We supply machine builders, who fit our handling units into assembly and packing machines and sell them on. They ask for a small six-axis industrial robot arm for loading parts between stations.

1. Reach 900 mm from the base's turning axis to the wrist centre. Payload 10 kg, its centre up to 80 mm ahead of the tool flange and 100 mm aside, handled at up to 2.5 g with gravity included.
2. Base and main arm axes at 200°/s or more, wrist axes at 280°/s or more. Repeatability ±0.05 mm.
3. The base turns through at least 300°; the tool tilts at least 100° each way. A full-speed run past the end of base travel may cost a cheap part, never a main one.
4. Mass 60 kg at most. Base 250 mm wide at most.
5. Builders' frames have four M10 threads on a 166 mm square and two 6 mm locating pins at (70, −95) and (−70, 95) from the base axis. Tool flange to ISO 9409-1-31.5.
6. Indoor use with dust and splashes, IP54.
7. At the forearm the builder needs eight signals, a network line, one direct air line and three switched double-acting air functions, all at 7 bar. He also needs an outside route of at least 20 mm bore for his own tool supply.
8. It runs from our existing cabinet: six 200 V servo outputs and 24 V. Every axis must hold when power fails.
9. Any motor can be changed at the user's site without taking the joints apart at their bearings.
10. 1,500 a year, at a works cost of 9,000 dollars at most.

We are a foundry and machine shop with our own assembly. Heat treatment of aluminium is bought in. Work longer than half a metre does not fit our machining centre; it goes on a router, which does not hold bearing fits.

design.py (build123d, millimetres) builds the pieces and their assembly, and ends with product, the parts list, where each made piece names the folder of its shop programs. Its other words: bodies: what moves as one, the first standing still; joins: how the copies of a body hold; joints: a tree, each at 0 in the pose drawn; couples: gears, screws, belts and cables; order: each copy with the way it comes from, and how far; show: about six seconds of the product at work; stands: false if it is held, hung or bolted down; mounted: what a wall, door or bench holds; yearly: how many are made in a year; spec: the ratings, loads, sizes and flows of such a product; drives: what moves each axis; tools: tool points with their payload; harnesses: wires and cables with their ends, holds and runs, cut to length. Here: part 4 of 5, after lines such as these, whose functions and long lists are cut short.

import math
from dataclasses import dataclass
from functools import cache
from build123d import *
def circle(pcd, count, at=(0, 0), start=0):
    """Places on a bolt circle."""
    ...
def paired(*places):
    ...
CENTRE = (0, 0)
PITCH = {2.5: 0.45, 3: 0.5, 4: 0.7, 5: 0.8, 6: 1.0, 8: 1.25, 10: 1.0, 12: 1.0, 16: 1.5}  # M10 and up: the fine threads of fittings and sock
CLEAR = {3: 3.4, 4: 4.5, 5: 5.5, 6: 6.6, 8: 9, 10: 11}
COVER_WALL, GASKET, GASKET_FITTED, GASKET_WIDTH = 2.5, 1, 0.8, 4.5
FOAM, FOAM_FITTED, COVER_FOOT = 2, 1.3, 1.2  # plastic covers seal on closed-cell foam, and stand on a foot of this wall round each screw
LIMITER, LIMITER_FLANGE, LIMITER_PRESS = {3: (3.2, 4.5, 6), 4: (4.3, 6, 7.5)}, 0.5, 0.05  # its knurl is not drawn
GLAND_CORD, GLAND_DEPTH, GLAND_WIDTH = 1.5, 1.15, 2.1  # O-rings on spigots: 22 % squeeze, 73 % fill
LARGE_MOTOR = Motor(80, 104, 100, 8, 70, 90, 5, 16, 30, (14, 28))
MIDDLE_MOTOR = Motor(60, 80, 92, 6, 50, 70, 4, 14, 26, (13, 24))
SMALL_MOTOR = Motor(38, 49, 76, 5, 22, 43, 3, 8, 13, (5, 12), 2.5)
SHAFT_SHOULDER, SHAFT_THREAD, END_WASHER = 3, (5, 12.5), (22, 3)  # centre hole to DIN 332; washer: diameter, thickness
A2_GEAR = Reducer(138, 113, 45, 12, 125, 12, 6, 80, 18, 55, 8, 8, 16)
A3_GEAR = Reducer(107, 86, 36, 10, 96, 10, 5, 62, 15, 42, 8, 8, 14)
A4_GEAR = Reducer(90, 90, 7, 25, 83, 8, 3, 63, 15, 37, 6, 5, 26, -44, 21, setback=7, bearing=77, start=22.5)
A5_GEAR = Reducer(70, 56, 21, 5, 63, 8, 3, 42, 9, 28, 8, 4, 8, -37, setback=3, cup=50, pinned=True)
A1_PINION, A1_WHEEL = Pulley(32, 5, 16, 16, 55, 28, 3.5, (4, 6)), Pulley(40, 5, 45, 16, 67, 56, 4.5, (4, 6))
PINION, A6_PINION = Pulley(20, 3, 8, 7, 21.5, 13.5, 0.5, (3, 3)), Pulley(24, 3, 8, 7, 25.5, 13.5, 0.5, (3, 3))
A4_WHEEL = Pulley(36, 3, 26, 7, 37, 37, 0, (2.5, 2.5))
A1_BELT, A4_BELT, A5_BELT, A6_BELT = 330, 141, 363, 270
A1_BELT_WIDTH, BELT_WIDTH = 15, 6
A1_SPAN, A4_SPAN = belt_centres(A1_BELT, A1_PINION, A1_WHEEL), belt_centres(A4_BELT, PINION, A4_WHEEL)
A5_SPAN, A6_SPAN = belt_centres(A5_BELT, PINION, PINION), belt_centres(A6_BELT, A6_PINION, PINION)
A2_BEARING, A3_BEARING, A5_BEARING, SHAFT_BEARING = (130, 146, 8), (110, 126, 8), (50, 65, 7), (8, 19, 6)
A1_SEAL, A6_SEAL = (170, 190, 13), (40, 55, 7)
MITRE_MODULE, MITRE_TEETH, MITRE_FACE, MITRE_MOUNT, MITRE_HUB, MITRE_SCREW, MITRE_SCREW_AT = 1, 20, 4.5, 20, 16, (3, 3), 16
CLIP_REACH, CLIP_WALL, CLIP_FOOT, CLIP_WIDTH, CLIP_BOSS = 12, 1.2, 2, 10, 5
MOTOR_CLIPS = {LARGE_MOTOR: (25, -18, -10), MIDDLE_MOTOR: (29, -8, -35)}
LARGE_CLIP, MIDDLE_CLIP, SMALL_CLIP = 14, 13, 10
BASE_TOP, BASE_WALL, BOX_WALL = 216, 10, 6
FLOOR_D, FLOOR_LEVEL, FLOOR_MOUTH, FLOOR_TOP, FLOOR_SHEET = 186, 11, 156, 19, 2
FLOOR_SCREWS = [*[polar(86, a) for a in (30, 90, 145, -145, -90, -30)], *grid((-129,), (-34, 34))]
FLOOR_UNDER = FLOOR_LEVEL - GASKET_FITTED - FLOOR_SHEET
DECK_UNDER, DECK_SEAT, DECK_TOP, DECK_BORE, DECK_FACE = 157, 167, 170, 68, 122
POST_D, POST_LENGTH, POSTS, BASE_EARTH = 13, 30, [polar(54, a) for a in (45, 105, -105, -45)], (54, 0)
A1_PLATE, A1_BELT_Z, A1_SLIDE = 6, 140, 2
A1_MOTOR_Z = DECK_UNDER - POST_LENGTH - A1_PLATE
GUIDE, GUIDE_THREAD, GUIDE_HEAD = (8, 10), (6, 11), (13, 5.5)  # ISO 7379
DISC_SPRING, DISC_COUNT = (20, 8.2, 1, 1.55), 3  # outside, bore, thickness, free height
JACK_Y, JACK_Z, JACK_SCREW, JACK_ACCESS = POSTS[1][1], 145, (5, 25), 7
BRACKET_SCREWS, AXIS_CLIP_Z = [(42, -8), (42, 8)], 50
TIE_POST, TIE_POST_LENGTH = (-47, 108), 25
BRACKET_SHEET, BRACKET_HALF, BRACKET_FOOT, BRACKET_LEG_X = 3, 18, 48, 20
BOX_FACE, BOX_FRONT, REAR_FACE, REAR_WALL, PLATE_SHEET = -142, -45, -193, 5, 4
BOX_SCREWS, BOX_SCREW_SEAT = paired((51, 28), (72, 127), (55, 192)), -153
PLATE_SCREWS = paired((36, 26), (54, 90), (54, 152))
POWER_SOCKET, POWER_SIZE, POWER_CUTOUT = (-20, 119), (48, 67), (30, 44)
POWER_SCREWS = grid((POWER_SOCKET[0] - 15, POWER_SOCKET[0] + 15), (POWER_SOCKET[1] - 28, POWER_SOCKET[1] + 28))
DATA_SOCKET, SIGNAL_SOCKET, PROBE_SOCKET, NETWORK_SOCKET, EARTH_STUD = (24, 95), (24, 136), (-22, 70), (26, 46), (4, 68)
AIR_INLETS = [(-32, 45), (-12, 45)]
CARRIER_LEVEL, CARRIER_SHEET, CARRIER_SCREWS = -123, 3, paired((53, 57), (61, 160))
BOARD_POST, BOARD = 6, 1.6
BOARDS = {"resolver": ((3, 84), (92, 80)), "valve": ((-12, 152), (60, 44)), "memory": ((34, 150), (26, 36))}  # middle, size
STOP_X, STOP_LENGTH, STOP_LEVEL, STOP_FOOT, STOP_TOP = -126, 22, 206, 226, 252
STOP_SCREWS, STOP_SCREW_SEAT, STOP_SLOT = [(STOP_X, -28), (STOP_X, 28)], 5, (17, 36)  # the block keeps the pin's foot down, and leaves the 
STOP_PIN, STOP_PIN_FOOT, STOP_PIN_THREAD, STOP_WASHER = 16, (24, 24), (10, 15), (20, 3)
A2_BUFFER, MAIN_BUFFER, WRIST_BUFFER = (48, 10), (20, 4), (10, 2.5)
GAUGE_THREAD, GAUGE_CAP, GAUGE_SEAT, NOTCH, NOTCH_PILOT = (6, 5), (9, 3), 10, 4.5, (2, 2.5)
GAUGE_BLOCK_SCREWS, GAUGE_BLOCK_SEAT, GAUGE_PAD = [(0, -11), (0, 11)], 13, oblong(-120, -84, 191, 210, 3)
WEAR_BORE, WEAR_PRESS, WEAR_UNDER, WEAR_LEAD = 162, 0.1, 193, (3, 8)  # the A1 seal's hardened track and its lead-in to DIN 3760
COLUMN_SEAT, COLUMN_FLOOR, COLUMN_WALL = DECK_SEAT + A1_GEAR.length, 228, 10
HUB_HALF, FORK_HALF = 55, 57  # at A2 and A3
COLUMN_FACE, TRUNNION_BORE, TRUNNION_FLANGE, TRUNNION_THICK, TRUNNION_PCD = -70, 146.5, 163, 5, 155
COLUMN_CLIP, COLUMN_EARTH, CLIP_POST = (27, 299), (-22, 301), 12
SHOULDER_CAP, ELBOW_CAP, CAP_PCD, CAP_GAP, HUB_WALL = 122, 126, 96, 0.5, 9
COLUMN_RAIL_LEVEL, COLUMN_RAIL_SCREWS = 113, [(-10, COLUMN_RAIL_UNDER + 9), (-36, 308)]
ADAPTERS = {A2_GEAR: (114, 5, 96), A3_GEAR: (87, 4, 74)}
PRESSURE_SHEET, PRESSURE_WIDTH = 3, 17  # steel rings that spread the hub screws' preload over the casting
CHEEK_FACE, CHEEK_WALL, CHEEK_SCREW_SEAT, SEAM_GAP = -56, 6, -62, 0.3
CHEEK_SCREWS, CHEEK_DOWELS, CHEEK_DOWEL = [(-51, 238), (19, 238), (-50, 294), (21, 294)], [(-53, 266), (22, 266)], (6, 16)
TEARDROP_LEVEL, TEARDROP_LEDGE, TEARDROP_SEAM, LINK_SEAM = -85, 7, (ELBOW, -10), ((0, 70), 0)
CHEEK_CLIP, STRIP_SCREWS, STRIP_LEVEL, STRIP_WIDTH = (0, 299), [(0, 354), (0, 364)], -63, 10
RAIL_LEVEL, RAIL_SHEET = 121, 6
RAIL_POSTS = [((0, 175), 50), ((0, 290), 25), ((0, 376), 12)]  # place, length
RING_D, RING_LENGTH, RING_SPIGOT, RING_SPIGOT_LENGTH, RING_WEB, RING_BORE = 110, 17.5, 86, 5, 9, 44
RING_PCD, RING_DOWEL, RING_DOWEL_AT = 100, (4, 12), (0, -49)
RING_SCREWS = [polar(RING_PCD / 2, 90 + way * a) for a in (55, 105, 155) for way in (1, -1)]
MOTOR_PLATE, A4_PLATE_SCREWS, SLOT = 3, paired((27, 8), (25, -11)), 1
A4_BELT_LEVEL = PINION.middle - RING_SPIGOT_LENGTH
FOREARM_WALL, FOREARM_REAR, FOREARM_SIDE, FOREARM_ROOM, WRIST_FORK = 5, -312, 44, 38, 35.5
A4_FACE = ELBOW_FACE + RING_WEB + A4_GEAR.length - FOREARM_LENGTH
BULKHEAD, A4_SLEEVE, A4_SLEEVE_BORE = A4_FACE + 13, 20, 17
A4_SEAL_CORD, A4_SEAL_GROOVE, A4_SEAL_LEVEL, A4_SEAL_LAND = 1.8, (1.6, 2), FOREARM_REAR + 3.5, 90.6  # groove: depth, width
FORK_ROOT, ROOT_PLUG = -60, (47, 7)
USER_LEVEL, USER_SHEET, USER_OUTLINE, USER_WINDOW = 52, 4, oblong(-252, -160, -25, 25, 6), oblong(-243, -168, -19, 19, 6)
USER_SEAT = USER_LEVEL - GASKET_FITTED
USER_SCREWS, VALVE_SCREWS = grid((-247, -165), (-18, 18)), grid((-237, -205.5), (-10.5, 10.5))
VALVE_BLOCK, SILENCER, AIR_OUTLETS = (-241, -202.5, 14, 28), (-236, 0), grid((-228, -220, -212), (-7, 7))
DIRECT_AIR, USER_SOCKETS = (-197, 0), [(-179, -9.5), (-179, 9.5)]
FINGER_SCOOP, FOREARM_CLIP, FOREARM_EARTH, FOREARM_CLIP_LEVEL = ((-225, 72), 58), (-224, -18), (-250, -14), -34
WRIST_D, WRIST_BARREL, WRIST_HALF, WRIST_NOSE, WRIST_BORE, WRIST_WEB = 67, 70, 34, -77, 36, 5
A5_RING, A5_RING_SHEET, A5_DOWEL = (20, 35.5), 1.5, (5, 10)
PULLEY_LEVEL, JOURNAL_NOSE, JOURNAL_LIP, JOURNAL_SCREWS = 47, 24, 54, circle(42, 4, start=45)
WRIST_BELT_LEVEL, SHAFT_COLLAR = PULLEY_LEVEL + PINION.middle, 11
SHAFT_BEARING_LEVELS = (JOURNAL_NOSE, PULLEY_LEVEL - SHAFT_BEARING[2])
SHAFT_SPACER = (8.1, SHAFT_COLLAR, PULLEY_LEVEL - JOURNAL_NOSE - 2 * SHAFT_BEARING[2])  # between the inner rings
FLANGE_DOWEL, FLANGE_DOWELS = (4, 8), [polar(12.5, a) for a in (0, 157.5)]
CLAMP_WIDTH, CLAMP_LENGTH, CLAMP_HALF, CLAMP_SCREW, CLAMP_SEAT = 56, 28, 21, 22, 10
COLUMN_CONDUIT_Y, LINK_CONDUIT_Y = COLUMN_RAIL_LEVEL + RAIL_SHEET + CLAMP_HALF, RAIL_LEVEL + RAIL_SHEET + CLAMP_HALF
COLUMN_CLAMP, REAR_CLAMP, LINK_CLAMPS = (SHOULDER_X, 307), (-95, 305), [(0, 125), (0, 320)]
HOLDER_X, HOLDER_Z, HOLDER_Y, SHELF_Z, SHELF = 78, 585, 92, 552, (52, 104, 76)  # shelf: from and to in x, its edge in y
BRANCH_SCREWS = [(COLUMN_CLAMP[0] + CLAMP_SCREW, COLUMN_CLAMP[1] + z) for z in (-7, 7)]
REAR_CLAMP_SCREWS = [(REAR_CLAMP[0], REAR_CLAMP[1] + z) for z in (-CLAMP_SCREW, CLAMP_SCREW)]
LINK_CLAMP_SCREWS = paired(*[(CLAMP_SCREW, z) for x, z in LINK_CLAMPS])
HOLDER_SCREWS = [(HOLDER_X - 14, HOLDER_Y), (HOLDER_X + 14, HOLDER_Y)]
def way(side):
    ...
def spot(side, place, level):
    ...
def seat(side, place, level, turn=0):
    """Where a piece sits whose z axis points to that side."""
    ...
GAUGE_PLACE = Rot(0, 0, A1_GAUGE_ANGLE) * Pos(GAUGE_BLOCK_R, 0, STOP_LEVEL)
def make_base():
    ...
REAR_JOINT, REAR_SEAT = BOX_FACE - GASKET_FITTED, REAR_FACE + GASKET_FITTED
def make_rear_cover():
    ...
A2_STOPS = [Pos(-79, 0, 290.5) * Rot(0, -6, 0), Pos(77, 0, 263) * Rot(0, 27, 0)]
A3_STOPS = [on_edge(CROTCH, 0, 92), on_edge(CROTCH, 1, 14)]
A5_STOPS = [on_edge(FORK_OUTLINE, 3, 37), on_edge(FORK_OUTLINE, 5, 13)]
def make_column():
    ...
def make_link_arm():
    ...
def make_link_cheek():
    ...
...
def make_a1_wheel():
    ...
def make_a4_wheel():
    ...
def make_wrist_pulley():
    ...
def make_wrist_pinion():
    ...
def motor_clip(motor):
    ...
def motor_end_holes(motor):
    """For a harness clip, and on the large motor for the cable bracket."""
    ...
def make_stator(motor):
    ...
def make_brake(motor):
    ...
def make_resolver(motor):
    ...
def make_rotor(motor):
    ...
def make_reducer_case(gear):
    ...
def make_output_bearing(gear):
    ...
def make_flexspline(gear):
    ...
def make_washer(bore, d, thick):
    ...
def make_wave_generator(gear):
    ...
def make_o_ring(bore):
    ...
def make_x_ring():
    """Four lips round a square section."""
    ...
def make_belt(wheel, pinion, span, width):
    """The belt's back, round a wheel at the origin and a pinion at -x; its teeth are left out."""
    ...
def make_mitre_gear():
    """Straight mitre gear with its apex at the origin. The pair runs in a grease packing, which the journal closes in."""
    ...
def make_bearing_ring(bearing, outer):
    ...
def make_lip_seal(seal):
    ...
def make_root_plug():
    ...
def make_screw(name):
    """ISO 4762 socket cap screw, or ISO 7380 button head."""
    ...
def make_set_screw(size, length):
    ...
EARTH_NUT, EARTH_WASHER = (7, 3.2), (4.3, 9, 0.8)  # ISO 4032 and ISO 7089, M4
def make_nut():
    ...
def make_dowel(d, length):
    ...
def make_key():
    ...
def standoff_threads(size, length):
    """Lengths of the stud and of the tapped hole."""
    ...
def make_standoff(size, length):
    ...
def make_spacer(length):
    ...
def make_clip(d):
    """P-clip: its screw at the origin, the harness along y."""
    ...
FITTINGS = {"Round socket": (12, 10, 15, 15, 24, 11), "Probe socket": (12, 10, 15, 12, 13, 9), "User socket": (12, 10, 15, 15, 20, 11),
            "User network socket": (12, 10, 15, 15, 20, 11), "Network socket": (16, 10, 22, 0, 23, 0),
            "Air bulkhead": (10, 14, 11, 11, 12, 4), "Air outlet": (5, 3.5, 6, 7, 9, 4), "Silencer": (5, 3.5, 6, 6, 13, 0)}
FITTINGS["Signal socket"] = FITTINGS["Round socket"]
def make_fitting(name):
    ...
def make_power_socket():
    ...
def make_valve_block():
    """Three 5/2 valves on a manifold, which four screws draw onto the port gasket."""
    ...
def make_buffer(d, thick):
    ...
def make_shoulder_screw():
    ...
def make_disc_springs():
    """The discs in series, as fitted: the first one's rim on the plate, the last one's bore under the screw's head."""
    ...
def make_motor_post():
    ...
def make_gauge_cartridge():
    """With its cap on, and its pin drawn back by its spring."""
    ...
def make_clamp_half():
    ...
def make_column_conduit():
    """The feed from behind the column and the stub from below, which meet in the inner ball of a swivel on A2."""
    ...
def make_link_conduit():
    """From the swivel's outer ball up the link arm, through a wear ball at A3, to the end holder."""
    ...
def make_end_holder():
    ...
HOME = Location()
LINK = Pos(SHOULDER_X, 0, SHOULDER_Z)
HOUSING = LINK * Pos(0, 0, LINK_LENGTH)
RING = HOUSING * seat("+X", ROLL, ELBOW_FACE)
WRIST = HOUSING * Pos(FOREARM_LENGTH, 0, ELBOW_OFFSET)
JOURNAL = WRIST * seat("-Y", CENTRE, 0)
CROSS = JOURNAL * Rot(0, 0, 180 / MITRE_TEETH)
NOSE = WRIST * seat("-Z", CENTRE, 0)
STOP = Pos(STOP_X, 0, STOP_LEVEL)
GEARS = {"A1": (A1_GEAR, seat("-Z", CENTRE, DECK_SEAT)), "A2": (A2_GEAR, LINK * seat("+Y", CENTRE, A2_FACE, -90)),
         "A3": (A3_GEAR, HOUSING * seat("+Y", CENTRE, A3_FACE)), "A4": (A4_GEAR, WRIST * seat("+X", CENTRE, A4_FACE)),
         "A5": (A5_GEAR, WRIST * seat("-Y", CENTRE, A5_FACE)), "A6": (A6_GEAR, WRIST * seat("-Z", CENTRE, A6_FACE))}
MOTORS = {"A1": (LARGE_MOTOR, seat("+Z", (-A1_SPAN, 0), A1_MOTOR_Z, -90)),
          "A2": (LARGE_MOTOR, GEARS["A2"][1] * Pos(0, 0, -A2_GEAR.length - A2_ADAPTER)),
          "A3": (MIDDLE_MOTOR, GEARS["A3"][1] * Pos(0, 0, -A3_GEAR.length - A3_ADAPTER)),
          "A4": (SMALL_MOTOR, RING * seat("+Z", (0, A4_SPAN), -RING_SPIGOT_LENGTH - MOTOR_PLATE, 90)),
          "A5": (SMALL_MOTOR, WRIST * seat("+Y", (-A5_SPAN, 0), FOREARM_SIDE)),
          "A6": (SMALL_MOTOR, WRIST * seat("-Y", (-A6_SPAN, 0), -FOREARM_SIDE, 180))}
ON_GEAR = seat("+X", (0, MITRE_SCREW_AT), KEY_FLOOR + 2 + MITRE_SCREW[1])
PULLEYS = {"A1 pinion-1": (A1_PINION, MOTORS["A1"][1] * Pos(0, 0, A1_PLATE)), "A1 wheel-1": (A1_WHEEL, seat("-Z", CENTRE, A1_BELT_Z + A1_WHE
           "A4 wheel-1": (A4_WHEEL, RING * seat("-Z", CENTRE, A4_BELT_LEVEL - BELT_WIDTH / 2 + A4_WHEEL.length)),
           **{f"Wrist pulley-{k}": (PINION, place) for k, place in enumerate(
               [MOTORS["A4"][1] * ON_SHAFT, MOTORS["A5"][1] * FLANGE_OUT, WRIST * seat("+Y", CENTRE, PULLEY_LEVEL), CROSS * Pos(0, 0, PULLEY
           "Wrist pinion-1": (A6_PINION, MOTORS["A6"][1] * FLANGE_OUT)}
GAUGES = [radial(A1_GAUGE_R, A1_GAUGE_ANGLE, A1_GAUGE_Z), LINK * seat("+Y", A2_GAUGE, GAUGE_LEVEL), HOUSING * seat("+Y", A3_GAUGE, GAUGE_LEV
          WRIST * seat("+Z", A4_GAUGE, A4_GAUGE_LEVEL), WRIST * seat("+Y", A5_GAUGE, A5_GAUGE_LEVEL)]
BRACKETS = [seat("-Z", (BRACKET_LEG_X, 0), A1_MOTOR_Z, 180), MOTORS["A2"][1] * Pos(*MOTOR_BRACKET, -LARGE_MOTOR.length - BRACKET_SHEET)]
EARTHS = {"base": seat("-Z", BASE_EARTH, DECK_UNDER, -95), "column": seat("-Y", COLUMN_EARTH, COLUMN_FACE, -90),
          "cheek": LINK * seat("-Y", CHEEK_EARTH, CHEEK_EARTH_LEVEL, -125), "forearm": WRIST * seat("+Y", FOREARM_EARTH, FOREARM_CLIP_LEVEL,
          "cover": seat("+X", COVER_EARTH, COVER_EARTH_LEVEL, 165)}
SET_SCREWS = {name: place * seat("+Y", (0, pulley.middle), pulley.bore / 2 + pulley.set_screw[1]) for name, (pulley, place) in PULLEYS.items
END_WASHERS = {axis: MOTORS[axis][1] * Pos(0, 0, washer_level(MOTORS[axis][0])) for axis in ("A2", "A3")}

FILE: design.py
PLATE_FACE, BOARD_LEVEL, USER_TOP = REAR_FACE - PLATE_SHEET, CARRIER_LEVEL - CARRIER_SHEET - BOARD_POST, USER_LEVEL + USER_SHEET


def motor_end(axis):
    motor, place = MOTORS[axis]
    return place * seat("-Z", motor_clip(motor), -motor.length, -MOTOR_CLIPS[motor][2] - 90)


ON_BRACKET = seat("+X", BRACKET_CLIP, 0)
# harness clips: where each is screwed down, its spacer, its size
CLIPS = {"axis": (BRACKETS[0] * ON_BRACKET, CLIP_POST, LARGE_CLIP),
         "column": (seat("-Y", COLUMN_CLIP, COLUMN_FACE, 180), CLIP_POST, LARGE_CLIP),
         "shoulder": (motor_end("A2"), CLIP_BOSS, LARGE_CLIP),
         "cheek": (LINK * seat("-Y", CHEEK_CLIP, STRIP_LEVEL - BRACKET_SHEET, 180), 0, MIDDLE_CLIP),
         "elbow": (motor_end("A3"), CLIP_BOSS, MIDDLE_CLIP),
         "motor": (BRACKETS[1] * ON_BRACKET * Rot(0, 0, 180), 0, MIDDLE_CLIP),
         "forearm": (WRIST * seat("+Y", FOREARM_CLIP, FOREARM_CLIP_LEVEL, 90), 0, SMALL_CLIP)}


def clips(d):
    return [place * Pos(0, 0, post) * make_clip(d) for place, post, size in CLIPS.values() if size == d]


def spacers(length):
    return [place * make_spacer(length) for place, post, size in CLIPS.values() if post == length]


def seats(frame, side, places, level):
    return [frame * seat(side, place, level) for place in places]


def each(places, piece):
    return [place * piece for place in places]


def on_motors(motor, make):
    return each([place for kind, place in MOTORS.values() if kind is motor], make(motor))


def pulleys(pulley):
    return [place for kind, place in PULLEYS.values() if kind is pulley]


def set_screws(pulley):
    return each([SET_SCREWS[name] for name in PULLEYS if PULLEYS[name][0].set_screw == pulley.set_screw], make_set_screw(*pulley.set_screw))


def on_gear(axis, make):
    gear, place = GEARS[axis]
    return place * make(gear)


def case_screws(axis, rear=False):
    """Through a reducer's flange: from the hub's side, or from the rear."""
    gear, place = GEARS[axis]
    return seats(place, "-Z" if rear else "+Z", gear.bolts, -gear.length if rear else -gear.nose)


def hub_screws(axis, wall):
    gear, place = GEARS[axis]
    return seats(place, "+Z", gear.hub_bolts, wall)


def flange_screws(axis):
    motor, place = MOTORS[axis]
    return seats(place, "-Z", motor_screws(motor), -motor.ear)


COVER_FRAMES = {"column": HOME, "teardrop": LINK, "long": WRIST, "short": WRIST, "shoulder": HOME, "elbow": LINK}


def cover_screws(name):
    return [COVER_FRAMES[name] * place for place in COVERS[name].screw_seats()]


LIMITERS = [(kind, name, place) for name, cover in COVERS.items() for kind, place in zip(cover.limiters(), cover_screws(name))]
LIMITER_GRAMS = {"Short limiter M3": 0.2, "Long limiter M3": 0.3, "Short limiter M4": 0.4, "Long limiter M4": 0.5}


def limiter_sizes(kind):
    """Bore, outside, flange and whole length."""
    return *LIMITER[int(kind[-1])], LIMITER_FLANGE + COVER_WALL + FOAM_FITTED * kind.startswith("Long")


def limiters(name):
    bore, d, flange, length = limiter_sizes(name)
    limiter = turned([(bore / 2, -length), (d / 2, -length), (d / 2, -LIMITER_FLANGE), (flange / 2, -LIMITER_FLANGE), (flange / 2, 0), (bore / 2, 0)])
    return each([place for kind, cover, place in LIMITERS if kind == name], limiter)


def o_ring_places(axis):
    """On the adapter's spigot, and on the motor's pilot."""
    gear, place = GEARS[axis]
    return place * Pos(0, 0, GLAND_WIDTH / 2 - gear.length), MOTORS[axis][1] * Pos(0, 0, GLAND_WIDTH / 2)


def on_earth_stud(*heights):
    return [seat("-X", EARTH_STUD, PLATE_FACE - height) for height in heights]


# Socket screws are grade 10.9, and set with medium thread locker, which also seals the through holes; it is not listed as a join
# Those of the ABS covers go in dry, at 0.6 Nm (M3) and 1.4 Nm (M4), and so do the earth screws
SCREWS = {
    "A1 case": ("Screw M6x25", case_screws("A1")),
    "A1 hub": ("Screw M6x20", hub_screws("A1", DECK_SEAT - DECK_UNDER)),
    "A1 motor": ("Screw M5x14", flange_screws("A1")),
    "A1 jack": ("Screw M{}x{}".format(*JACK_SCREW), seats(HOME, "-X", paired((JACK_Y, JACK_Z)), POSTS[1][0] - POST_D / 2 - JACK_SCREW[1])),
    "bracket": ("Screw M4x8", seats(HOME, "-Z", BRACKET_SCREWS, A1_MOTOR_Z - BRACKET_SHEET)),
    "floor": ("Button screw M4x10", seats(HOME, "-Z", FLOOR_SCREWS, FLOOR_UNDER)),
    "carrier": ("Screw M4x10", seats(HOME, "-X", CARRIER_SCREWS, CARRIER_LEVEL - CARRIER_SHEET)),
    "boards": ("Screw M3x6", seats(HOME, "-X", BOARD_SCREWS, BOARD_LEVEL - BOARD)),
    "rear cover": ("Screw M4x20", seats(HOME, "-X", BOX_SCREWS, BOX_SCREW_SEAT)),
    "connector plate": ("Button screw M4x10", seats(HOME, "-X", PLATE_SCREWS, PLATE_FACE)),
    "power socket": ("Screw M4x10", seats(HOME, "-X", POWER_SCREWS, PLATE_FACE - 6)),
    "earth": ("Screw M4x16", seats(HOME, "+X", [EARTH_STUD], REAR_FACE + 1)),  # from inside; a nut locks it, and a second nut takes the bonding lead
    **{f"{name} earth": ("Screw M4x8", [place * Pos(0, 0, 1)]) for name, place in EARTHS.items()},
    "stop": ("Screw M6x20", seats(HOME, "+Z", STOP_SCREWS, STOP_LEVEL + STOP_SCREW_SEAT)),
    "stop buffer": ("Screw M10x16", [STOP * Pos(0, 0, STOP_PIN_TOP + STOP_WASHER[1])]),
    "gauge block": ("Screw M4x20", seats(GAUGE_PLACE, "+Z", GAUGE_BLOCK_SCREWS, GAUGE_BLOCK_SEAT)),
    "A2 case": ("Screw M6x22", case_screws("A2", rear=True)),
    "A2 adapter": ("Screw M5x16", seats(MOTORS["A2"][1], "-Z", adapter_screws(A2_GEAR), 0)),
    "A2 hub": ("Screw M8x25", hub_screws("A2", HUB_WALL + PRESSURE_SHEET)),
    "A2 motor": ("Screw M5x16", flange_screws("A2")),
    **{f"{axis} shaft": ("Screw M5x14", [place * Pos(0, 0, END_WASHER[1])]) for axis, place in END_WASHERS.items()},
    "trunnion": ("Screw M4x12", seats(LINK, "-Y", circle(TRUNNION_PCD, 6), COLUMN_FACE - TRUNNION_THICK)),
    "motor bracket": ("Screw M4x8", seats(BRACKETS[1], "-Z", BRACKET_HOLES, 0)),
    "column cover": ("Screw M4x12", cover_screws("column")),
    "shoulder cap": ("Screw M3x8", cover_screws("shoulder")),
    "A3 case": ("Screw M5x20", case_screws("A3", rear=True)),
    "A3 adapter": ("Screw M4x14", seats(MOTORS["A3"][1], "-Z", adapter_screws(A3_GEAR), 0)),
    "A3 hub": ("Screw M8x25", hub_screws("A3", HUB_WALL + PRESSURE_SHEET)),
    "A3 motor": ("Screw M4x12", flange_screws("A3")),
    "cheek": ("Screw M6x16", seats(LINK, "-Y", CHEEK_SCREWS, CHEEK_SCREW_SEAT)),
    "clip strip": ("Button screw M4x10", seats(LINK, "-Y", STRIP_SCREWS, STRIP_LEVEL - BRACKET_SHEET)),
    "teardrop cover": ("Screw M3x10", cover_screws("teardrop")),
    "elbow cap": ("Screw M3x8", cover_screws("elbow")),
    "A4 case": ("Screw M3x30", case_screws("A4")),
    "A4 hub": ("Screw M5x25", hub_screws("A4", BULKHEAD - A4_FACE)),
    "A4 motor": ("Screw M3x8", flange_screws("A4")),
    "A4 plate": ("Screw M4x10", seats(RING, "-Z", A4_PLATE_SCREWS, -RING_SPIGOT_LENGTH - MOTOR_PLATE)),
    "A4 ring": ("Screw M4x14", seats(RING, "+Z", RING_SCREWS, RING_SCREW_SEAT)),
    "sight": ("Button screw M6x8", [RING * SIGHT]),
    "A5 case": ("Screw M3x10", case_screws("A5", rear=True)),
    "A5 hub": ("Screw M4x14", hub_screws("A5", WRIST_WEB + A5_RING_SHEET)),
    "A5 motor": ("Screw M3x8", flange_screws("A5")),
    "A5 plate": ("Screw M3x8", seats(WRIST, "+Y", plate_screws(A5_SPAN), FOREARM_SIDE + MOTOR_PLATE)),
    "journal": ("Screw M3x16", seats(JOURNAL, "+Z", JOURNAL_SCREWS, JOURNAL_SCREW_SEAT)),
    "A6 case": ("Screw M3x30", case_screws("A6")),
    "A6 hub": ("Screw M4x14", hub_screws("A6", FLANGE_WEB)),
    "A6 motor": ("Screw M3x8", flange_screws("A6")),
    "A6 plate": ("Screw M3x8", seats(WRIST, "-Y", plate_screws(A6_SPAN), -FOREARM_SIDE - MOTOR_PLATE)),
    "valves": ("Screw M3x10", seats(WRIST, "+Z", VALVE_SCREWS, USER_TOP)),
    "user plate": ("Screw M3x10", seats(WRIST, "+Z", USER_SCREWS, USER_TOP)),
    "long cover": ("Screw M3x10", cover_screws("long")),
    "short cover": ("Screw M3x10", cover_screws("short")),
    "column rail": ("Button screw M5x16", seats(HOME, "+Y", COLUMN_RAIL_SCREWS, COLUMN_RAIL_LEVEL + RAIL_SHEET)),
    "column clamps": ("Screw M4x35", seats(HOME, "+Y", BRANCH_SCREWS + REAR_CLAMP_SCREWS, COLUMN_CONDUIT_Y + CLAMP_SEAT)),
    "link rail": ("Button screw M6x16", seats(LINK, "+Y", [p for p, length in RAIL_POSTS], RAIL_LEVEL + RAIL_SHEET)),
    "link clamps": ("Screw M4x35", seats(LINK, "+Y", LINK_CLAMP_SCREWS, LINK_CONDUIT_Y + CLAMP_SEAT)),
    "holder": ("Screw M4x12", seats(LINK, "-Z", HOLDER_SCREWS, SHELF_Z - RAIL_SHEET)),
    **{f"{name} clip": ({0: "Screw M4x8" if name == "forearm" else "Screw M4x5", CLIP_BOSS: "Screw M4x14", CLIP_POST: "Screw M4x20"}[post], [place * Pos(0, 0, post + CLIP_FOOT)])
       for name, (place, post, d) in CLIPS.items()},
}

def screws(name):
    return each([place for kind, places in SCREWS.values() if kind == name for place in places], make_screw(name))


if __name__ == "__main__":
    assembly = Compound(children=[
        HOME * make_base(),  # Base-1
        Pos(0, 0, FLOOR_LEVEL - GASKET) * make_floor_gasket(),  # Floor gasket-1
        Pos(0, 0, FLOOR_UNDER) * make_floor_plate(),  # Floor plate-1
        seat("+X", CENTRE, BOX_FACE - GASKET) * make_rear_gasket(),  # Rear gasket-1
        HOME * make_rear_cover(),  # Rear cover-1
        seat("+X", CENTRE, REAR_SEAT - GASKET) * make_connector_gasket(),  # Connector gasket-1
        seat("+X", CENTRE, PLATE_FACE) * make_connector_plate(),  # Connector plate-1
        seat("-X", POWER_SOCKET, PLATE_FACE) * make_power_socket(),  # Power socket-1
        seat("-X", DATA_SOCKET, PLATE_FACE) * make_fitting("Round socket"),  # Round socket-1
        seat("-X", SIGNAL_SOCKET, PLATE_FACE) * make_fitting("Signal socket"),  # Signal socket-1
        seat("-X", PROBE_SOCKET, PLATE_FACE) * make_fitting("Probe socket"),  # Probe socket-1
        seat("-X", NETWORK_SOCKET, PLATE_FACE) * make_fitting("Network socket"),  # Network socket-1
        *each([*seats(HOME, "-X", AIR_INLETS, PLATE_FACE), WRIST * seat("+Z", DIRECT_AIR, USER_TOP)], make_fitting("Air bulkhead")),  # Air bulkhead
        *each(on_earth_stud(0, EARTH_NUT[1] + 2 * EARTH_WASHER[2]), make_nut()),  # Earth nut
        *each(on_earth_stud(EARTH_NUT[1], EARTH_NUT[1] + EARTH_WASHER[2]), make_washer(*EARTH_WASHER)),  # Earth washer
        seat("+X", TIE_POST, CARRIER_LEVEL, 30) * make_standoff(4, TIE_POST_LENGTH),  # Tie post-1
        seat("+X", CENTRE, CARRIER_LEVEL - CARRIER_SHEET) * make_board_carrier(),  # Board carrier-1
        *each(seats(HOME, "-X", BOARD_SCREWS, CARRIER_LEVEL - CARRIER_SHEET), make_standoff(3, BOARD_POST)),  # Board standoff
        seat("-X", BOARDS["resolver"][0], BOARD_LEVEL, 180) * make_resolver_board(),  # Resolver board-1
        seat("-X", BOARDS["valve"][0], BOARD_LEVEL, 180) * make_valve_board(),  # Valve board-1
        seat("-X", BOARDS["memory"][0], BOARD_LEVEL, 180) * make_memory_board(),  # Memory board-1
        STOP * make_stop_block(),  # Stop block-1
        STOP * Pos(0, 0, STOP_HEIGHT) * make_a1_buffer(),  # A1 buffer-1
        STOP * make_stop_pin(),  # Stop pin-1
        STOP * Pos(0, 0, STOP_PIN_TOP) * make_washer(STOP_PIN_THREAD[0] + 0.5, *STOP_WASHER),  # Stop washer-1
        *each(A2_STOPS, make_buffer(*A2_BUFFER)),  # A2 buffer
        *each([LINK * place for place in A3_STOPS], make_buffer(*MAIN_BUFFER)),  # Buffer
        *each([WRIST * place for place in A5_STOPS], make_buffer(*WRIST_BUFFER)),  # Wrist buffer
        GAUGE_PLACE * make_gauge_block(),  # Gauge block-1
        *each(GAUGES, make_gauge_cartridge()),  # Gauge cartridge
        Pos(0, 0, BASE_TOP - A1_SEAL[2]) * make_lip_seal(A1_SEAL),  # A1 seal-1
        *each(seats(HOME, "-Z", POSTS, DECK_UNDER), make_motor_post()),  # Motor post
        *each(seats(HOME, "-Z", POSTS, A1_MOTOR_Z), make_disc_springs()),  # Disc spring pack
        *each(seats(HOME, "-Z", POSTS, A1_MOTOR_Z + A1_PLATE - GUIDE[1]), make_shoulder_screw()),  # Shoulder screw
        Pos(0, 0, A1_MOTOR_Z) * make_a1_motor_plate(),  # A1 motor plate-1
        *each(BRACKETS, make_cable_bracket()),  # Cable bracket
        *each(pulleys(A1_PINION), make_a1_pinion()),  # A1 pinion
        *each(pulleys(A1_WHEEL), make_a1_wheel()),  # A1 wheel
        *set_screws(A1_WHEEL),  # A1 set screw
        Pos(0, 0, A1_BELT_Z) * make_belt(A1_WHEEL, A1_PINION, A1_SPAN, A1_BELT_WIDTH),  # A1 belt-1
        HOME * make_column(),  # Column-1
        Pos(0, 0, WEAR_UNDER) * make_wear_ring(),  # Wear ring-1
        Pos(0, 0, COLUMN_SEAT) * make_a1_sleeve(),  # A1 sleeve-1
        LINK * seat("-Y", CENTRE, COLUMN_FACE) * make_trunnion(),  # Trunnion-1
        LINK * seat("+Y", CENTRE, -HUB_HALF) * make_bearing_ring(A2_BEARING, False),  # A2 bearing inner-1
        LINK * seat("+Y", CENTRE, -HUB_HALF) * make_bearing_ring(A2_BEARING, True),  # A2 bearing outer-1
        seat("-Y", CENTRE, COLUMN_FACE) * make_column_gasket(),  # Column gasket-1
        HOME * make_column_cover(),  # Column cover-1
        HOME * make_shoulder_cap(),  # Shoulder cap-1
        LINK * make_link_arm(),  # Link arm-1
        MOTORS["A2"][1] * make_a2_adapter(),  # A2 adapter-1
        o_ring_places("A2")[0] * make_o_ring(case_bore(A2_GEAR)),  # A2 O-ring-1
        o_ring_places("A2")[1] * make_o_ring(LARGE_MOTOR.pilot),  # A2 motor O-ring-1
        *each(END_WASHERS.values(), make_washer(CLEAR[SHAFT_THREAD[0]], *END_WASHER)),  # End washer
        GEARS["A2"][1] * Pos(0, 0, HUB_WALL) * make_a2_pressure_ring(),  # A2 pressure ring-1
        GEARS["A3"][1] * Pos(0, 0, HUB_WALL) * make_a3_pressure_ring(),  # A3 pressure ring-1
        *each(seats(LINK, "-Y", CHEEK_DOWELS, CHEEK_FACE + 10), make_dowel(*CHEEK_DOWEL)),  # Cheek dowel
        LINK * make_link_cheek(),  # Link cheek-1
        LINK * seat("-Y", CENTRE, STRIP_LEVEL) * make_clip_strip(),  # Clip strip-1
        LINK * seat("-Y", CENTRE, TEARDROP_LEVEL) * make_teardrop_gasket(),  # Teardrop gasket-1
        LINK * make_teardrop_cover(),  # Teardrop cover-1
        LINK * make_elbow_cap(),  # Elbow cap-1
        HOUSING * make_elbow_housing(),  # Elbow housing-1
        MOTORS["A3"][1] * make_a3_adapter(),  # A3 adapter-1
        o_ring_places("A3")[0] * make_o_ring(case_bore(A3_GEAR)),  # A3 O-ring-1
        o_ring_places("A3")[1] * make_o_ring(MIDDLE_MOTOR.pilot),  # A3 motor O-ring-1
        HOUSING * seat("+Y", CENTRE, -HUB_HALF) * make_bearing_ring(A3_BEARING, False),  # A3 bearing inner-1
        HOUSING * seat("+Y", CENTRE, -HUB_HALF) * make_bearing_ring(A3_BEARING, True),  # A3 bearing outer-1
        RING * make_a4_ring(),  # A4 ring-1
        RING * Pos(*RING_DOWEL_AT, -RING_DOWEL[1] / 2) * make_dowel(*RING_DOWEL),  # Ring dowel-1
        RING * Pos(0, 0, -RING_SPIGOT_LENGTH - MOTOR_PLATE) * make_a4_motor_plate(),  # A4 motor plate-1
        *each(pulleys(A4_WHEEL), make_a4_wheel()),  # A4 wheel
        *set_screws(A4_WHEEL),  # A4 set screw
        RING * seat("+Z", CENTRE, A4_BELT_LEVEL, -90) * make_belt(A4_WHEEL, PINION, A4_SPAN, BELT_WIDTH),  # A4 belt-1
        WRIST * make_forearm(),  # Forearm-1
        WRIST * seat("-X", CENTRE, A4_SEAL_LEVEL) * make_x_ring(),  # A4 seal-1
        WRIST * seat("+X", CENTRE, A4_FACE) * make_a4_sleeve(),  # A4 sleeve-1
        WRIST * seat("+X", CENTRE, FORK_ROOT - ROOT_PLUG[1]) * make_root_plug(),  # Root plug-1
        WRIST * Pos(0, 0, USER_SEAT) * make_user_gasket(),  # User gasket-1
        WRIST * Pos(0, 0, USER_LEVEL) * make_user_plate(),  # User plate-1
        WRIST * Pos(0, 0, USER_SEAT) * make_port_gasket(),  # Port gasket-1
        WRIST * Pos(0, 0, USER_SEAT) * make_valve_block(),  # Valve block-1
        *each(seats(WRIST, "+Z", AIR_OUTLETS, USER_TOP), make_fitting("Air outlet")),  # Air outlet
        WRIST * seat("+Z", SILENCER, USER_TOP) * make_fitting("Silencer"),  # Silencer-1
        WRIST * seat("+Z", USER_SOCKETS[0], USER_TOP) * make_fitting("User socket"),  # User socket-1
        WRIST * seat("+Z", USER_SOCKETS[1], USER_TOP) * make_fitting("User network socket"),  # User network socket-1
        *each([MOTORS["A5"][1], MOTORS["A6"][1]], make_wrist_motor_plate()),  # Wrist motor plate
        *each(pulleys(PINION), make_wrist_pulley()),  # Wrist pulley
        *each(pulleys(A6_PINION), make_wrist_pinion()),  # Wrist pinion
        *set_screws(PINION),  # Wrist set screw
        WRIST * seat("+Y", CENTRE, WRIST_BELT_LEVEL) * make_belt(PINION, PINION, A5_SPAN, BELT_WIDTH),  # A5 belt-1
        WRIST * seat("-Y", CENTRE, -WRIST_BELT_LEVEL) * make_belt(PINION, A6_PINION, A6_SPAN, BELT_WIDTH),  # A6 belt-1
        WRIST * seat("-Y", CENTRE, FOREARM_SIDE + FOAM) * make_long_gasket(),  # Long gasket-1
        WRIST * make_long_cover(),  # Long cover-1
        WRIST * seat("-Y", CENTRE, -FOREARM_SIDE) * make_short_gasket(),  # Short gasket-1
        WRIST * make_short_cover(),  # Short cover-1
        WRIST * make_wrist_body(),  # Wrist body-1
        GEARS["A5"][1] * Pos(0, 0, WRIST_WEB) * make_a5_pressure_ring(),  # A5 pressure ring-1
        *each(seats(GEARS["A5"][1], "-Z", A5_GEAR.hub_dowels, WRIST_WEB), make_dowel(*A5_DOWEL)),  # A5 dowel
        WRIST * seat("+Y", CENTRE, -FOREARM_SIDE) * make_bearing_ring(A5_BEARING, False),  # A5 bearing inner-1
        WRIST * seat("+Y", CENTRE, -FOREARM_SIDE) * make_bearing_ring(A5_BEARING, True),  # A5 bearing outer-1
        JOURNAL * make_wrist_journal(),  # Wrist journal-1
        *each([JOURNAL * Pos(0, 0, z) for z in SHAFT_BEARING_LEVELS], make_bearing_ring(SHAFT_BEARING, False)),  # Shaft bearing inner
        *each([JOURNAL * Pos(0, 0, z) for z in SHAFT_BEARING_LEVELS], make_bearing_ring(SHAFT_BEARING, True)),  # Shaft bearing outer
        CROSS * make_cross_shaft(),  # Cross shaft-1
        CROSS * Pos(0, 0, JOURNAL_NOSE + SHAFT_BEARING[2]) * make_washer(*SHAFT_SPACER),  # Shaft spacer-1
        *each([CROSS * Pos(0, 0, level) for level in KEY_LEVELS], make_key()),  # Key
        *each([NOSE, CROSS], make_mitre_gear()),  # Mitre gear
        *each([NOSE * ON_GEAR, CROSS * ON_GEAR], make_set_screw(*MITRE_SCREW)),  # Set screw
        WRIST * seat("-Z", CENTRE, WRIST_NOSE + A6_SEAL[2]) * make_lip_seal(A6_SEAL),  # A6 seal-1
        GEARS["A6"][1] * make_tool_flange(),  # Tool flange-1
        *each(seats(GEARS["A6"][1], "+Z", FLANGE_DOWELS, -FLANGE_DOWEL[1] / 2), make_dowel(*FLANGE_DOWEL)),  # Flange dowel
        *on_motors(LARGE_MOTOR, make_stator),  # Large stator
        *on_motors(LARGE_MOTOR, make_rotor),  # Large rotor
        *on_motors(LARGE_MOTOR, make_brake),  # Large brake
        *on_motors(LARGE_MOTOR, make_resolver),  # Large resolver
        *on_motors(MIDDLE_MOTOR, make_stator),  # Middle stator
        *on_motors(MIDDLE_MOTOR, make_rotor),  # Middle rotor
        *on_motors(MIDDLE_MOTOR, make_brake),  # Middle brake
        *on_motors(MIDDLE_MOTOR, make_resolver),  # Middle resolver
        *on_motors(SMALL_MOTOR, make_stator),  # Small stator
        *on_motors(SMALL_MOTOR, make_rotor),  # Small rotor
        *on_motors(SMALL_MOTOR, make_brake),  # Small brake
        *on_motors(SMALL_MOTOR, make_resolver),  # Small resolver
        on_gear("A1", make_reducer_case),  # A1 circular spline-1
        on_gear("A1", make_output_bearing),  # A1 output bearing-1
        on_gear("A1", make_flexspline),  # A1 flexspline-1
        on_gear("A1", make_wave_generator),  # A1 wave generator-1
        on_gear("A2", make_reducer_case),  # A2 circular spline-1
        on_gear("A2", make_output_bearing),  # A2 output bearing-1
        on_gear("A2", make_flexspline),  # A2 flexspline-1
        on_gear("A2", make_wave_generator),  # A2 wave generator-1
        on_gear("A3", make_reducer_case),  # A3 circular spline-1
        on_gear("A3", make_output_bearing),  # A3 output bearing-1
        on_gear("A3", make_flexspline),  # A3 flexspline-1
        on_gear("A3", make_wave_generator),  # A3 wave generator-1
        on_gear("A4", make_reducer_case),  # A4 circular spline-1
        on_gear("A4", make_output_bearing),  # A4 output bearing-1
        on_gear("A4", make_flexspline),  # A4 flexspline-1
        on_gear("A4", make_wave_generator),  # A4 wave generator-1
        on_gear("A5", make_reducer_case),  # A5 circular spline-1
        on_gear("A5", make_output_bearing),  # A5 output bearing-1
        on_gear("A5", make_flexspline),  # A5 flexspline-1
        on_gear("A5", make_wave_generator),  # A5 wave generator-1
        on_gear("A6", make_reducer_case),  # A6 circular spline-1
        on_gear("A6", make_output_bearing),  # A6 output bearing-1
        on_gear("A6", make_flexspline),  # A6 flexspline-1
        on_gear("A6", make_wave_generator),  # A6 wave generator-1
        *clips(LARGE_CLIP),  # Large clip
        *clips(MIDDLE_CLIP),  # Middle clip
        *clips(SMALL_CLIP),  # Small clip
        *spacers(CLIP_POST),  # Long spacer
        *spacers(CLIP_BOSS),  # Short spacer
        seat("-Y", CENTRE, COLUMN_RAIL_LEVEL + RAIL_SHEET) * make_column_rail(),  # Column rail-1
        Pos(0, COLUMN_CONDUIT_Y, 0) * make_column_conduit(),  # Column conduit-1
        LINK * seat("+Y", RAIL_POSTS[0][0], RAIL_LEVEL - RAIL_POSTS[0][1]) * make_standoff(6, RAIL_POSTS[0][1]),  # Lower rail post-1
        LINK * seat("+Y", RAIL_POSTS[1][0], RAIL_LEVEL - RAIL_POSTS[1][1]) * make_standoff(6, RAIL_POSTS[1][1]),  # Middle rail post-1
        LINK * seat("+Y", RAIL_POSTS[2][0], RAIL_LEVEL - RAIL_POSTS[2][1]) * make_standoff(6, RAIL_POSTS[2][1]),  # Upper rail post-1
        LINK * seat("-Y", CENTRE, RAIL_LEVEL + RAIL_SHEET) * make_link_rail(),  # Link rail-1
        LINK * make_link_conduit(),  # Link conduit-1
        LINK * Pos(HOLDER_X, HOLDER_Y, HOLDER_Z) * make_end_holder(),  # End holder-1
        *each([place for side in ("-Y", "+Y") for place in (seat(side, REAR_CLAMP, COLUMN_CONDUIT_Y, -90 * way(side)), *seats(LINK, side, LINK_CLAMPS, LINK_CONDUIT_Y))],
              make_clamp_half()),  # Clamp half
        *limiters("Long limiter M3"),  # Long limiter M3
        *limiters("Short limiter M3"),  # Short limiter M3
        *limiters("Long limiter M4"),  # Long limiter M4
        *limiters("Short limiter M4"),  # Short limiter M4
        *screws("Screw M3x6"),  # Screw M3x6
        *screws("Screw M3x8"),  # Screw M3x8
        *screws("Screw M3x10"),  # Screw M3x10
        *screws("Screw M3x16"),  # Screw M3x16
        *screws("Screw M3x30"),  # Screw M3x30
        *screws("Screw M4x5"),  # Screw M4x5
        *screws("Screw M4x8"),  # Screw M4x8
        *screws("Screw M4x10"),  # Screw M4x10
        *screws("Screw M4x12"),  # Screw M4x12
        *screws("Screw M4x14"),  # Screw M4x14
        *screws("Screw M4x16"),  # Screw M4x16
        *screws("Screw M4x20"),  # Screw M4x20
        *screws("Screw M4x35"),  # Screw M4x35
        *screws("Screw M5x14"),  # Screw M5x14
        *screws("Screw M5x16"),  # Screw M5x16
        *screws("Screw M5x20"),  # Screw M5x20
        *screws("Screw M5x25"),  # Screw M5x25
        *screws("Screw M6x16"),  # Screw M6x16
        *screws("Screw M6x20"),  # Screw M6x20
        *screws("Screw M6x22"),  # Screw M6x22
        *screws("Screw M6x25"),  # Screw M6x25
        *screws("Screw M8x25"),  # Screw M8x25
        *screws("Screw M10x16"),  # Screw M10x16
        *screws("Button screw M4x10"),  # Button screw M4x10
        *screws("Button screw M5x16"),  # Button screw M5x16
        *screws("Button screw M6x8"),  # Button screw M6x8
        *screws("Button screw M6x16"),  # Button screw M6x16
    ])


# ======== The product

YELLOW, GREY, BLACK = "#e4f03a", "#4b4b49", "black plastic"


def made(material, finish, *names):
    return {name: {"folder": name.lower().replace(" ", "_"), "material": material, "finish": finish} for name in names}


def bought(text, finish, grams, material="steel", threads=()):
    return {"bought": text, "finish": finish, "material": material, "grams": grams, "threads": list(threads)}


def threads(size, places, start, end, male=False):
    return [{"male": male, "d": size, "pitch": PITCH[size], "from": [*p, start], "to": [*p, end]} for p in places]


def motor_pieces(name, motor, rating, grams):
    text = f"AC servo motor {rating}, {motor.square} frame, with shaft lip seal, 24 V spring brake, resolver and thermistor"
    clip = threads(4, motor_end_holes(motor), -motor.length, 8 - motor.length)
    centre = threads(SHAFT_THREAD[0], [CENTRE], motor.shaft_length, motor.shaft_length - SHAFT_THREAD[1]) * (motor is not SMALL_MOTOR)
    return {f"{name} stator": bought(text, "black paint", 0.55 * grams), f"{name} rotor": bought(text, "steel", 0.2 * grams, threads=centre),
            f"{name} brake": bought(text, "blackened steel", 0.17 * grams), f"{name} resolver": bought(text, "aluminium", 0.08 * grams, threads=clip)}


def reducer_pieces(axis, rating, grams, hub=0.29):
    gear, text = GEARS[axis][0], f"strain wave reducer {rating}, with sealed crossed roller output bearing"
    rear = threads(ADAPTERS[gear][1], adapter_screws(gear), -gear.length, 8 - gear.length) if gear in ADAPTERS else ()
    return {f"{axis} circular spline": bought(text, "steel", (0.78 - hub) * grams, threads=rear),
            f"{axis} output bearing": bought(text, "blackened steel", 0.04 * grams),
            f"{axis} flexspline": bought(text, "steel", hub * grams, threads=threads(gear.hub_screw, gear.hub_bolts, 0, -gear.hub_thick)),
            f"{axis} wave generator": bought(text, "steel", 0.18 * grams)}


def bearing_pieces(name, text, grams):
    return {f"{name} bearing {ring}": bought(text, "steel", grams / 2) for ring in ("inner", "outer")}


def standoff(size, length):
    stud, hole = standoff_threads(size, length)
    return bought(f"hexagon standoff M{size} x {length}, male-female", "zinc steel", round(size * size * length / 55, 1),
                  threads=threads(size, [CENTRE], 0, -stud, True) + threads(size, [CENTRE], length, length - hole))


def fitting(name, text, finish, grams):
    return {name: bought(text, finish, grams, "brass", threads(FITTINGS[name][0], [CENTRE], 0, -FITTINGS[name][1], True))}


PIECES = {
    **made("aluminium A356", f"{GREY} paint", "Base", "Rear cover"),
    **made("aluminium A356", f"{YELLOW} paint", "Column", "Link arm", "Link cheek", "Elbow housing", "Forearm", "Wrist body"),
    **made("ABS", f"{YELLOW} plastic", "Column cover", "Long cover", "Short cover"),
    **made("ABS", f"{GREY} plastic", "Teardrop cover", "Shoulder cap", "Elbow cap"),
    **made("rubber NBR", "black rubber", "Rear gasket", "Connector gasket", "Floor gasket", "User gasket", "Port gasket"),
    **made("foam", "black rubber", "Column gasket", "Teardrop gasket", "Long gasket", "Short gasket"),
    **made("TPU", "white plastic", "A1 buffer"),
    **made("aluminium 5052-H32", f"{GREY} paint", "Connector plate"),
    **made("aluminium 5052-H32", "aluminium", "Board carrier", "User plate"),
    **made("structural steel S355", "zinc steel", "Column rail", "Link rail", "A2 pressure ring", "A3 pressure ring", "A5 pressure ring", "Stop pin"),
    **made("mild steel S235", "zinc steel", "Floor plate", "A1 motor plate", "A4 motor plate", "Wrist motor plate", "Cable bracket", "Clip strip"),
    **made("aluminium 6061-T6", f"{YELLOW} paint", "A4 ring"),
    **made("aluminium 6061-T6", "aluminium", "Trunnion", "A2 adapter", "A3 adapter"),
    **made("sintered steel", "blackened steel", "A1 pinion", "A1 wheel", "A4 wheel", "Wrist pulley", "Wrist pinion"),
    **made("steel C45", "zinc steel", "Stop block", "Gauge block"),
    **made("alloy steel 42CrMo4", "blackened steel", "Wrist journal", "Cross shaft", "Tool flange", "Wear ring"),
    **made("acetal (POM)", "white plastic", "A1 sleeve", "A4 sleeve"),
    **made("FR4", "green plastic", "Resolver board", "Valve board", "Memory board"),
    **motor_pieces("Large", LARGE_MOTOR, "200 V 750 W 2.4 Nm 5500 rpm", 3300),
    **motor_pieces("Middle", MIDDLE_MOTOR, "200 V 400 W 1.3 Nm 6000 rpm", 1700),
    **motor_pieces("Small", SMALL_MOTOR, "200 V 100 W 0.32 Nm 6000 rpm", 600),
    **reducer_pieces("A1", "size 32 high-torque hat type, 80:1, hollow input shaft, 580 Nm tilt", 3700),
    **reducer_pieces("A2", "size 32 high-torque, 120:1", 3200),
    **reducer_pieces("A3", "size 25 high-torque, 120:1", 1500),
    **reducer_pieces("A4", "size 20 hat type, 50:1, hollow input shaft, 187 Nm tilt, notched case", 1150, hub=0.28),
    **reducer_pieces("A5", "size 20 flat, 100:1, input shaft, dowelled hub", 480),
    **reducer_pieces("A6", "size 14 high-torque gear set in a 55 mm case, 80:1, input shaft", 400, hub=0.18),
    **bearing_pieces("A2", "thin-section ball bearing 130 x 146 x 8, sealed", 150),
    **bearing_pieces("A3", "thin-section ball bearing 110 x 126 x 8, sealed", 130),
    **bearing_pieces("A5", "ball bearing 61810-2RS, 50 x 65 x 7", 52),
    "Shaft bearing inner": {"bought": "BEARING 698"}, "Shaft bearing outer": {"bought": "BEARING 698"},
    **{f"{axis} seal": bought("radial lip seal DIN 3760 {} x {} x {}, NBR".format(*seal), "black rubber", grams, "rubber NBR")
       for axis, seal, grams in (("A1", A1_SEAL, 150), ("A6", A6_SEAL, 14))},
    "A4 seal": bought(f"rotary X-ring seal {A4_GEAR.flange} x {A4_SEAL_CORD}, NBR 80", "black rubber", 1, "rubber NBR"),
    **{f"{axis} O-ring": {"bought": f"ORING {case_bore(GEARS[axis][0])}x{GLAND_CORD}"} for axis in ("A2", "A3")},

    **{f"{axis} motor O-ring": {"bought": f"ORING {MOTORS[axis][0].pilot}x{GLAND_CORD}"} for axis in ("A2", "A3")},
    "A1 belt": bought(f"toothed belt HTD {A1_BELT}-5M-{A1_BELT_WIDTH}", "black rubber", 20, "rubber"),
    **{f"{axis} belt": bought(f"toothed belt HTD {length}-3M-{BELT_WIDTH}", "black rubber", round(length / 65), "rubber")
       for axis, length in (("A4", A4_BELT), ("A5", A5_BELT), ("A6", A6_BELT))},
    "Mitre gear": bought("straight mitre bevel gear, module 1, 20 teeth, with keyway, case-hardened and lapped", "steel", 15, threads=[
        {"male": False, "d": 3, "pitch": PITCH[3], "from": [MITRE_HUB / 2, 0, MITRE_SCREW_AT], "to": [SHAFT_R, 0, MITRE_SCREW_AT]}]),
    "Key": bought("parallel key DIN 6885 A 2 x 2 x 6", "steel", 0.2),
    "Set screw": {"bought": "ISO4026 M{}x{}".format(*MITRE_SCREW)}, "Earth nut": {"bought": "ISO4032 M4"}, "Earth washer": {"bought": "ISO7089 M4"},
    **{f"{name} set screw": {"bought": "ISO4026 M{}x{}".format(*pulley.set_screw)} for name, pulley in (("A1", A1_WHEEL), ("A4", A4_WHEEL), ("Wrist", PINION))},
    **{f"{name} dowel": {"bought": "ISO2338 {}x{}".format(*size)}
       for name, size in (("Cheek", CHEEK_DOWEL), ("Flange", FLANGE_DOWEL), ("Ring", RING_DOWEL), ("A5", A5_DOWEL))},
    **{kind: bought("knurled flanged compression limiter {} x {}, flange {}, {:g} long".format(*limiter_sizes(kind)), "zinc steel", LIMITER_GRAMS[kind])
       for kind, cover, place in LIMITERS},
    "Shaft spacer": bought("ground spacer {} x {} x {}".format(*SHAFT_SPACER), "steel", 3.8),
    "End washer": bought("shaft end washer 5.5 x 22 x 3", "steel", 8),
    "Stop washer": bought("washer 10.5 x {} x {}".format(*STOP_WASHER), "zinc steel", 5),
    "Root plug": bought("sealing end cap 47 x 7, NBR on steel", "black rubber", 18, "rubber NBR"),
    "Board standoff": standoff(3, BOARD_POST), "Tie post": standoff(4, TIE_POST_LENGTH),
    "Motor post": {**standoff(6, POST_LENGTH), "bought": f"round standoff {POST_D} x {POST_LENGTH} with flats, M6 male-female", "grams": 30},
    **{f"{name} rail post": standoff(6, length) for name, (place, length) in zip(("Lower", "Middle", "Upper"), RAIL_POSTS)},
    "Long spacer": bought("spacer 4.3 x 9 x 12", "aluminium", 1.6, "aluminium"), "Short spacer": bought("spacer 4.3 x 9 x 5", "aluminium", 0.7, "aluminium"),
    **{f"{name} clip": bought(f"cable P-clip {d} mm, steel with silicone lining", "zinc steel", 3) for name, d in (("Large", LARGE_CLIP), ("Middle", MIDDLE_CLIP), ("Small", SMALL_CLIP))},
    "Power socket": bought("robot motor bulkhead socket 48 x 67 for a latching hood, with flange gasket, 36 crimp contacts 250 V 7.5 A and a leading earth", f"{GREY} paint", 140, "zinc"),
    **fitting("Round socket", "M12 panel socket, 4 poles, 30 V 2 A", "blackened steel", 25),
    **fitting("Signal socket", "M12 panel socket with rear header, 8 poles, 30 V 2 A", "blackened steel", 23),
    **fitting("Probe socket", "M12 panel socket, 4 poles, 30 V 2 A", "chrome", 15),
    **fitting("User socket", "M12 panel socket with cap and rear header, 8 poles, 30 V 2 A", "chrome", 22),
    **fitting("User network socket", "M12 panel socket with cap and rear header, D-coded, screened", "chrome", 22),
    **fitting("Network socket", "push-pull RJ45 panel socket with rear header, screened", "white plastic", 30),
    **fitting("Air bulkhead", "push-in bulkhead fitting, 4 mm hose outside and 3 mm inside", "chrome", 12),
    **fitting("Air outlet", "push-in fitting M5 for 4 mm hose", "chrome", 2),
    **fitting("Silencer", "exhaust silencer M5", "chrome", 2),
    "Valve block": bought("valve manifold with three 5/2 solenoid valves, 24 V 1 W, 7 bar", "aluminium", 70, "aluminium", threads(3, VALVE_SCREWS, 0, -7)),
    **{name: bought(f"polyurethane stop buffer {d} x {thick}, 95 Shore A, with M4 stud", "white plastic", round(0.6 + d * d * thick / 1000, 1), "TPU", threads(4, [CENTRE], 0, -6, True))
       for name, (d, thick) in (("A2 buffer", A2_BUFFER), ("Buffer", MAIN_BUFFER), ("Wrist buffer", WRIST_BUFFER))},
    "Shoulder screw": bought("shoulder screw ISO 7379 {} x {}, 12.9".format(*GUIDE), "blackened steel", 11,
                             threads=threads(GUIDE_THREAD[0], [CENTRE], -GUIDE[1], -GUIDE[1] - GUIDE_THREAD[1], True)),
    "Disc spring pack": bought("{} disc springs DIN 2093 {} x {} x {} in series, each {} high when free, 760 N as fitted".format(DISC_COUNT, *DISC_SPRING), "blackened steel", 6),
    "Gauge cartridge": bought("mastering gauge cartridge M6 with cap, pin stroke 4.5", "steel", 2, threads=threads(GAUGE_THREAD[0], [CENTRE], 0, -GAUGE_THREAD[1], True)),
    # The conduits bend, and their two balls are the halves of one swivel; they are drawn as two stiff pieces
    "Column conduit": bought("corrugated polyamide conduit 33 mm with branch, holder and swivel ball", f"{GREY} plastic", 170, "PA6"),
    "Link conduit": bought("corrugated polyamide conduit 33 mm with swivel ball and wear ball", f"{GREY} plastic", 250, "PA6"),
    "Clamp half": bought("conduit clamp half shell 33 mm", BLACK, 20, "PA6"),
    "End holder": bought("conduit end holder 33 mm with two M4 inserts", BLACK, 60, "PA6",
                         threads(4, [(x - HOLDER_X, 0) for x, y in HOLDER_SCREWS], SHELF_Z - HOLDER_Z, SHELF_Z - HOLDER_Z + 9)),
    **{name: {"bought": ("ISO7380 " if "Button" in name else "ISO4762 ") + name.split()[-1]} for name, places in SCREWS.values()},
}

# ---- Order of assembly; each step also says on which body its copies ride
BODIES = {"base": []}
MOTOR_COPY = {"A1": ("Large", 1), "A2": ("Large", 2), "A3": ("Middle", 1), "A4": ("Small", 1), "A5": ("Small", 2), "A6": ("Small", 3)}
CLIP_COPY = {"axis": ("Long spacer-1", "Large clip-1"), "column": ("Long spacer-2", "Large clip-2"), "shoulder": ("Short spacer-1", "Large clip-3"),
             "cheek": ("Middle clip-1",), "elbow": ("Short spacer-2", "Middle clip-2"), "motor": ("Middle clip-3",), "forearm": ("Small clip-1",)}


def copies(name, count, first=1):
    return [f"{name}-{k}" for k in range(first, first + count)]


def motor_part(axis, part):
    return "{} {part}-{}".format(*MOTOR_COPY[axis], part=part)


def step(names, side=None, travel=60):
    return {"put": names, **({"from": list(spot(side, CENTRE, way(side))), "travel": travel} if side else {})}


def unit(parts, side=None, travel=60):
    for name, body in parts.items():
        BODIES.setdefault(body, []).append(name)
    return step(list(parts), side, travel)


def put(body, names, side=None, travel=60):
    return unit(dict.fromkeys([names] if isinstance(names, str) else names, body), side, travel)


def screw_copies(key):
    name, places = SCREWS[key]
    before = sum(len(p) for kind, p in list(SCREWS.values())[:list(SCREWS).index(key)] if kind == name)
    return copies(name, len(places), before + 1)


def fasten(body, key, travel=60):
    return {**put(body, screw_copies(key)), "from": [round(v) for v in SCREWS[key][1][0].z_axis.direction], "travel": travel}


def group(name, steps, side, travel):
    return {"group": name, "steps": steps}, step(["@" + name], side, travel)


def put_motor(axis, body, side):
    parts = {motor_part(axis, part): body for part in ("stator", "brake", "resolver")}
    return unit({**parts, motor_part(axis, "rotor"): f"{axis} rotor"}, side), fasten(body, f"{axis} motor", 120)


def put_reducer(axis, case, hub, wave, side=None, travel=100):
    parts = {"circular spline": case, "output bearing": case, "flexspline": hub, "wave generator": wave}
    return unit({f"{axis} {part}-1": body for part, body in parts.items() if body}, side, travel)


def put_bearing(name, inner, outer, side, copy=1):
    return unit({f"{name} bearing inner-{copy}": inner, f"{name} bearing outer-{copy}": outer}, side, 80)


def put_clip(body, name, side):
    return *[put(body, copy, side, 100) for copy in CLIP_COPY[name]], fasten(body, f"{name} clip", 100)


def put_along(body, name, place):
    return {**put(body, name), "from": list(place.z_axis.direction), "travel": 30}


def put_buffers(body, stops, name):
    return [put_along(body, f"{name}-{k}", place) for k, place in enumerate(stops, 1)]


def put_pulley(body, name, side):
    family = name.split()[0]
    number = [other for other in PULLEYS if other.startswith(family)].index(name) + 1
    return put(body, name, side), put_along(body, f"{family} set screw-{number}", SET_SCREWS[name])


def limiter_copies(cover):
    kinds = [kind for kind, name, place in LIMITERS]
    return [f"{kind}-{kinds[:k + 1].count(kind)}" for k, (kind, name, place) in enumerate(LIMITERS) if name == cover]


def cover_copy(name):
    return f"{name.title()} {'cover' if COVERS[name].feet else 'cap'}-1"


def put_cover(body, name):
    """The limiters are pressed into the cover first."""
    side, key = COVERS[name].side, cover_copy(name)[:-2].lower()
    gasket = [put(body, f"{name.title()} gasket-1", side)] if COVERS[name].feet else []
    return *gasket, *group(key, [put(body, cover_copy(name)), put(body, limiter_copies(name), side)], side, 60), fasten(body, key)


def coaxial_drive(axis, body, carrier, washer):
    """The reducer is bolted into the hub. The motor follows with its adapter and the wave generator, and comes out again without opening the joint."""
    rotor = f"{axis} rotor"
    steps = [put(body, f"{axis} adapter-1"), put(body, f"{axis} motor O-ring-1", "-Y"), *put_motor(axis, body, "-Y"), put(body, f"{axis} O-ring-1", "+Y"),
             put(rotor, f"{axis} wave generator-1", "+Y"), put(rotor, washer, "+Y"), fasten(rotor, f"{axis} shaft")]
    return (put_reducer(axis, body, carrier, None, "-Y", 230), fasten(body, f"{axis} case", 180),
            *group(f"{axis} drive", steps, "-Y", 230), fasten(body, f"{axis} adapter", 180))


def belt_motor(axis, body, plate, pulley, front, back):
    """A wrist motor goes in with the belt hung behind its pinion's flange; the slack belt slides onto the open end of the other pulley, and is tensioned."""
    steps = [put(body, plate), *put_motor(axis, body, back), put(body, f"{axis} belt-1", front), *put_pulley(f"{axis} rotor", pulley, front)]
    return *group(f"{axis} motor", steps, front, 110), fasten(body, f"{axis} plate", 100)


def bracket_clip(body, name, number, clip_side, side, key):
    """The clip is closed round the harness outside, and goes in on its bracket."""
    return *group(f"{name} clip", [put(body, f"Cable bracket-{number}"), *put_clip(body, name, clip_side)], side, 130), fasten(body, key, 130)


ORDER = [
    put("base", "Base-1"), put("base", "A1 seal-1", "+Z"),
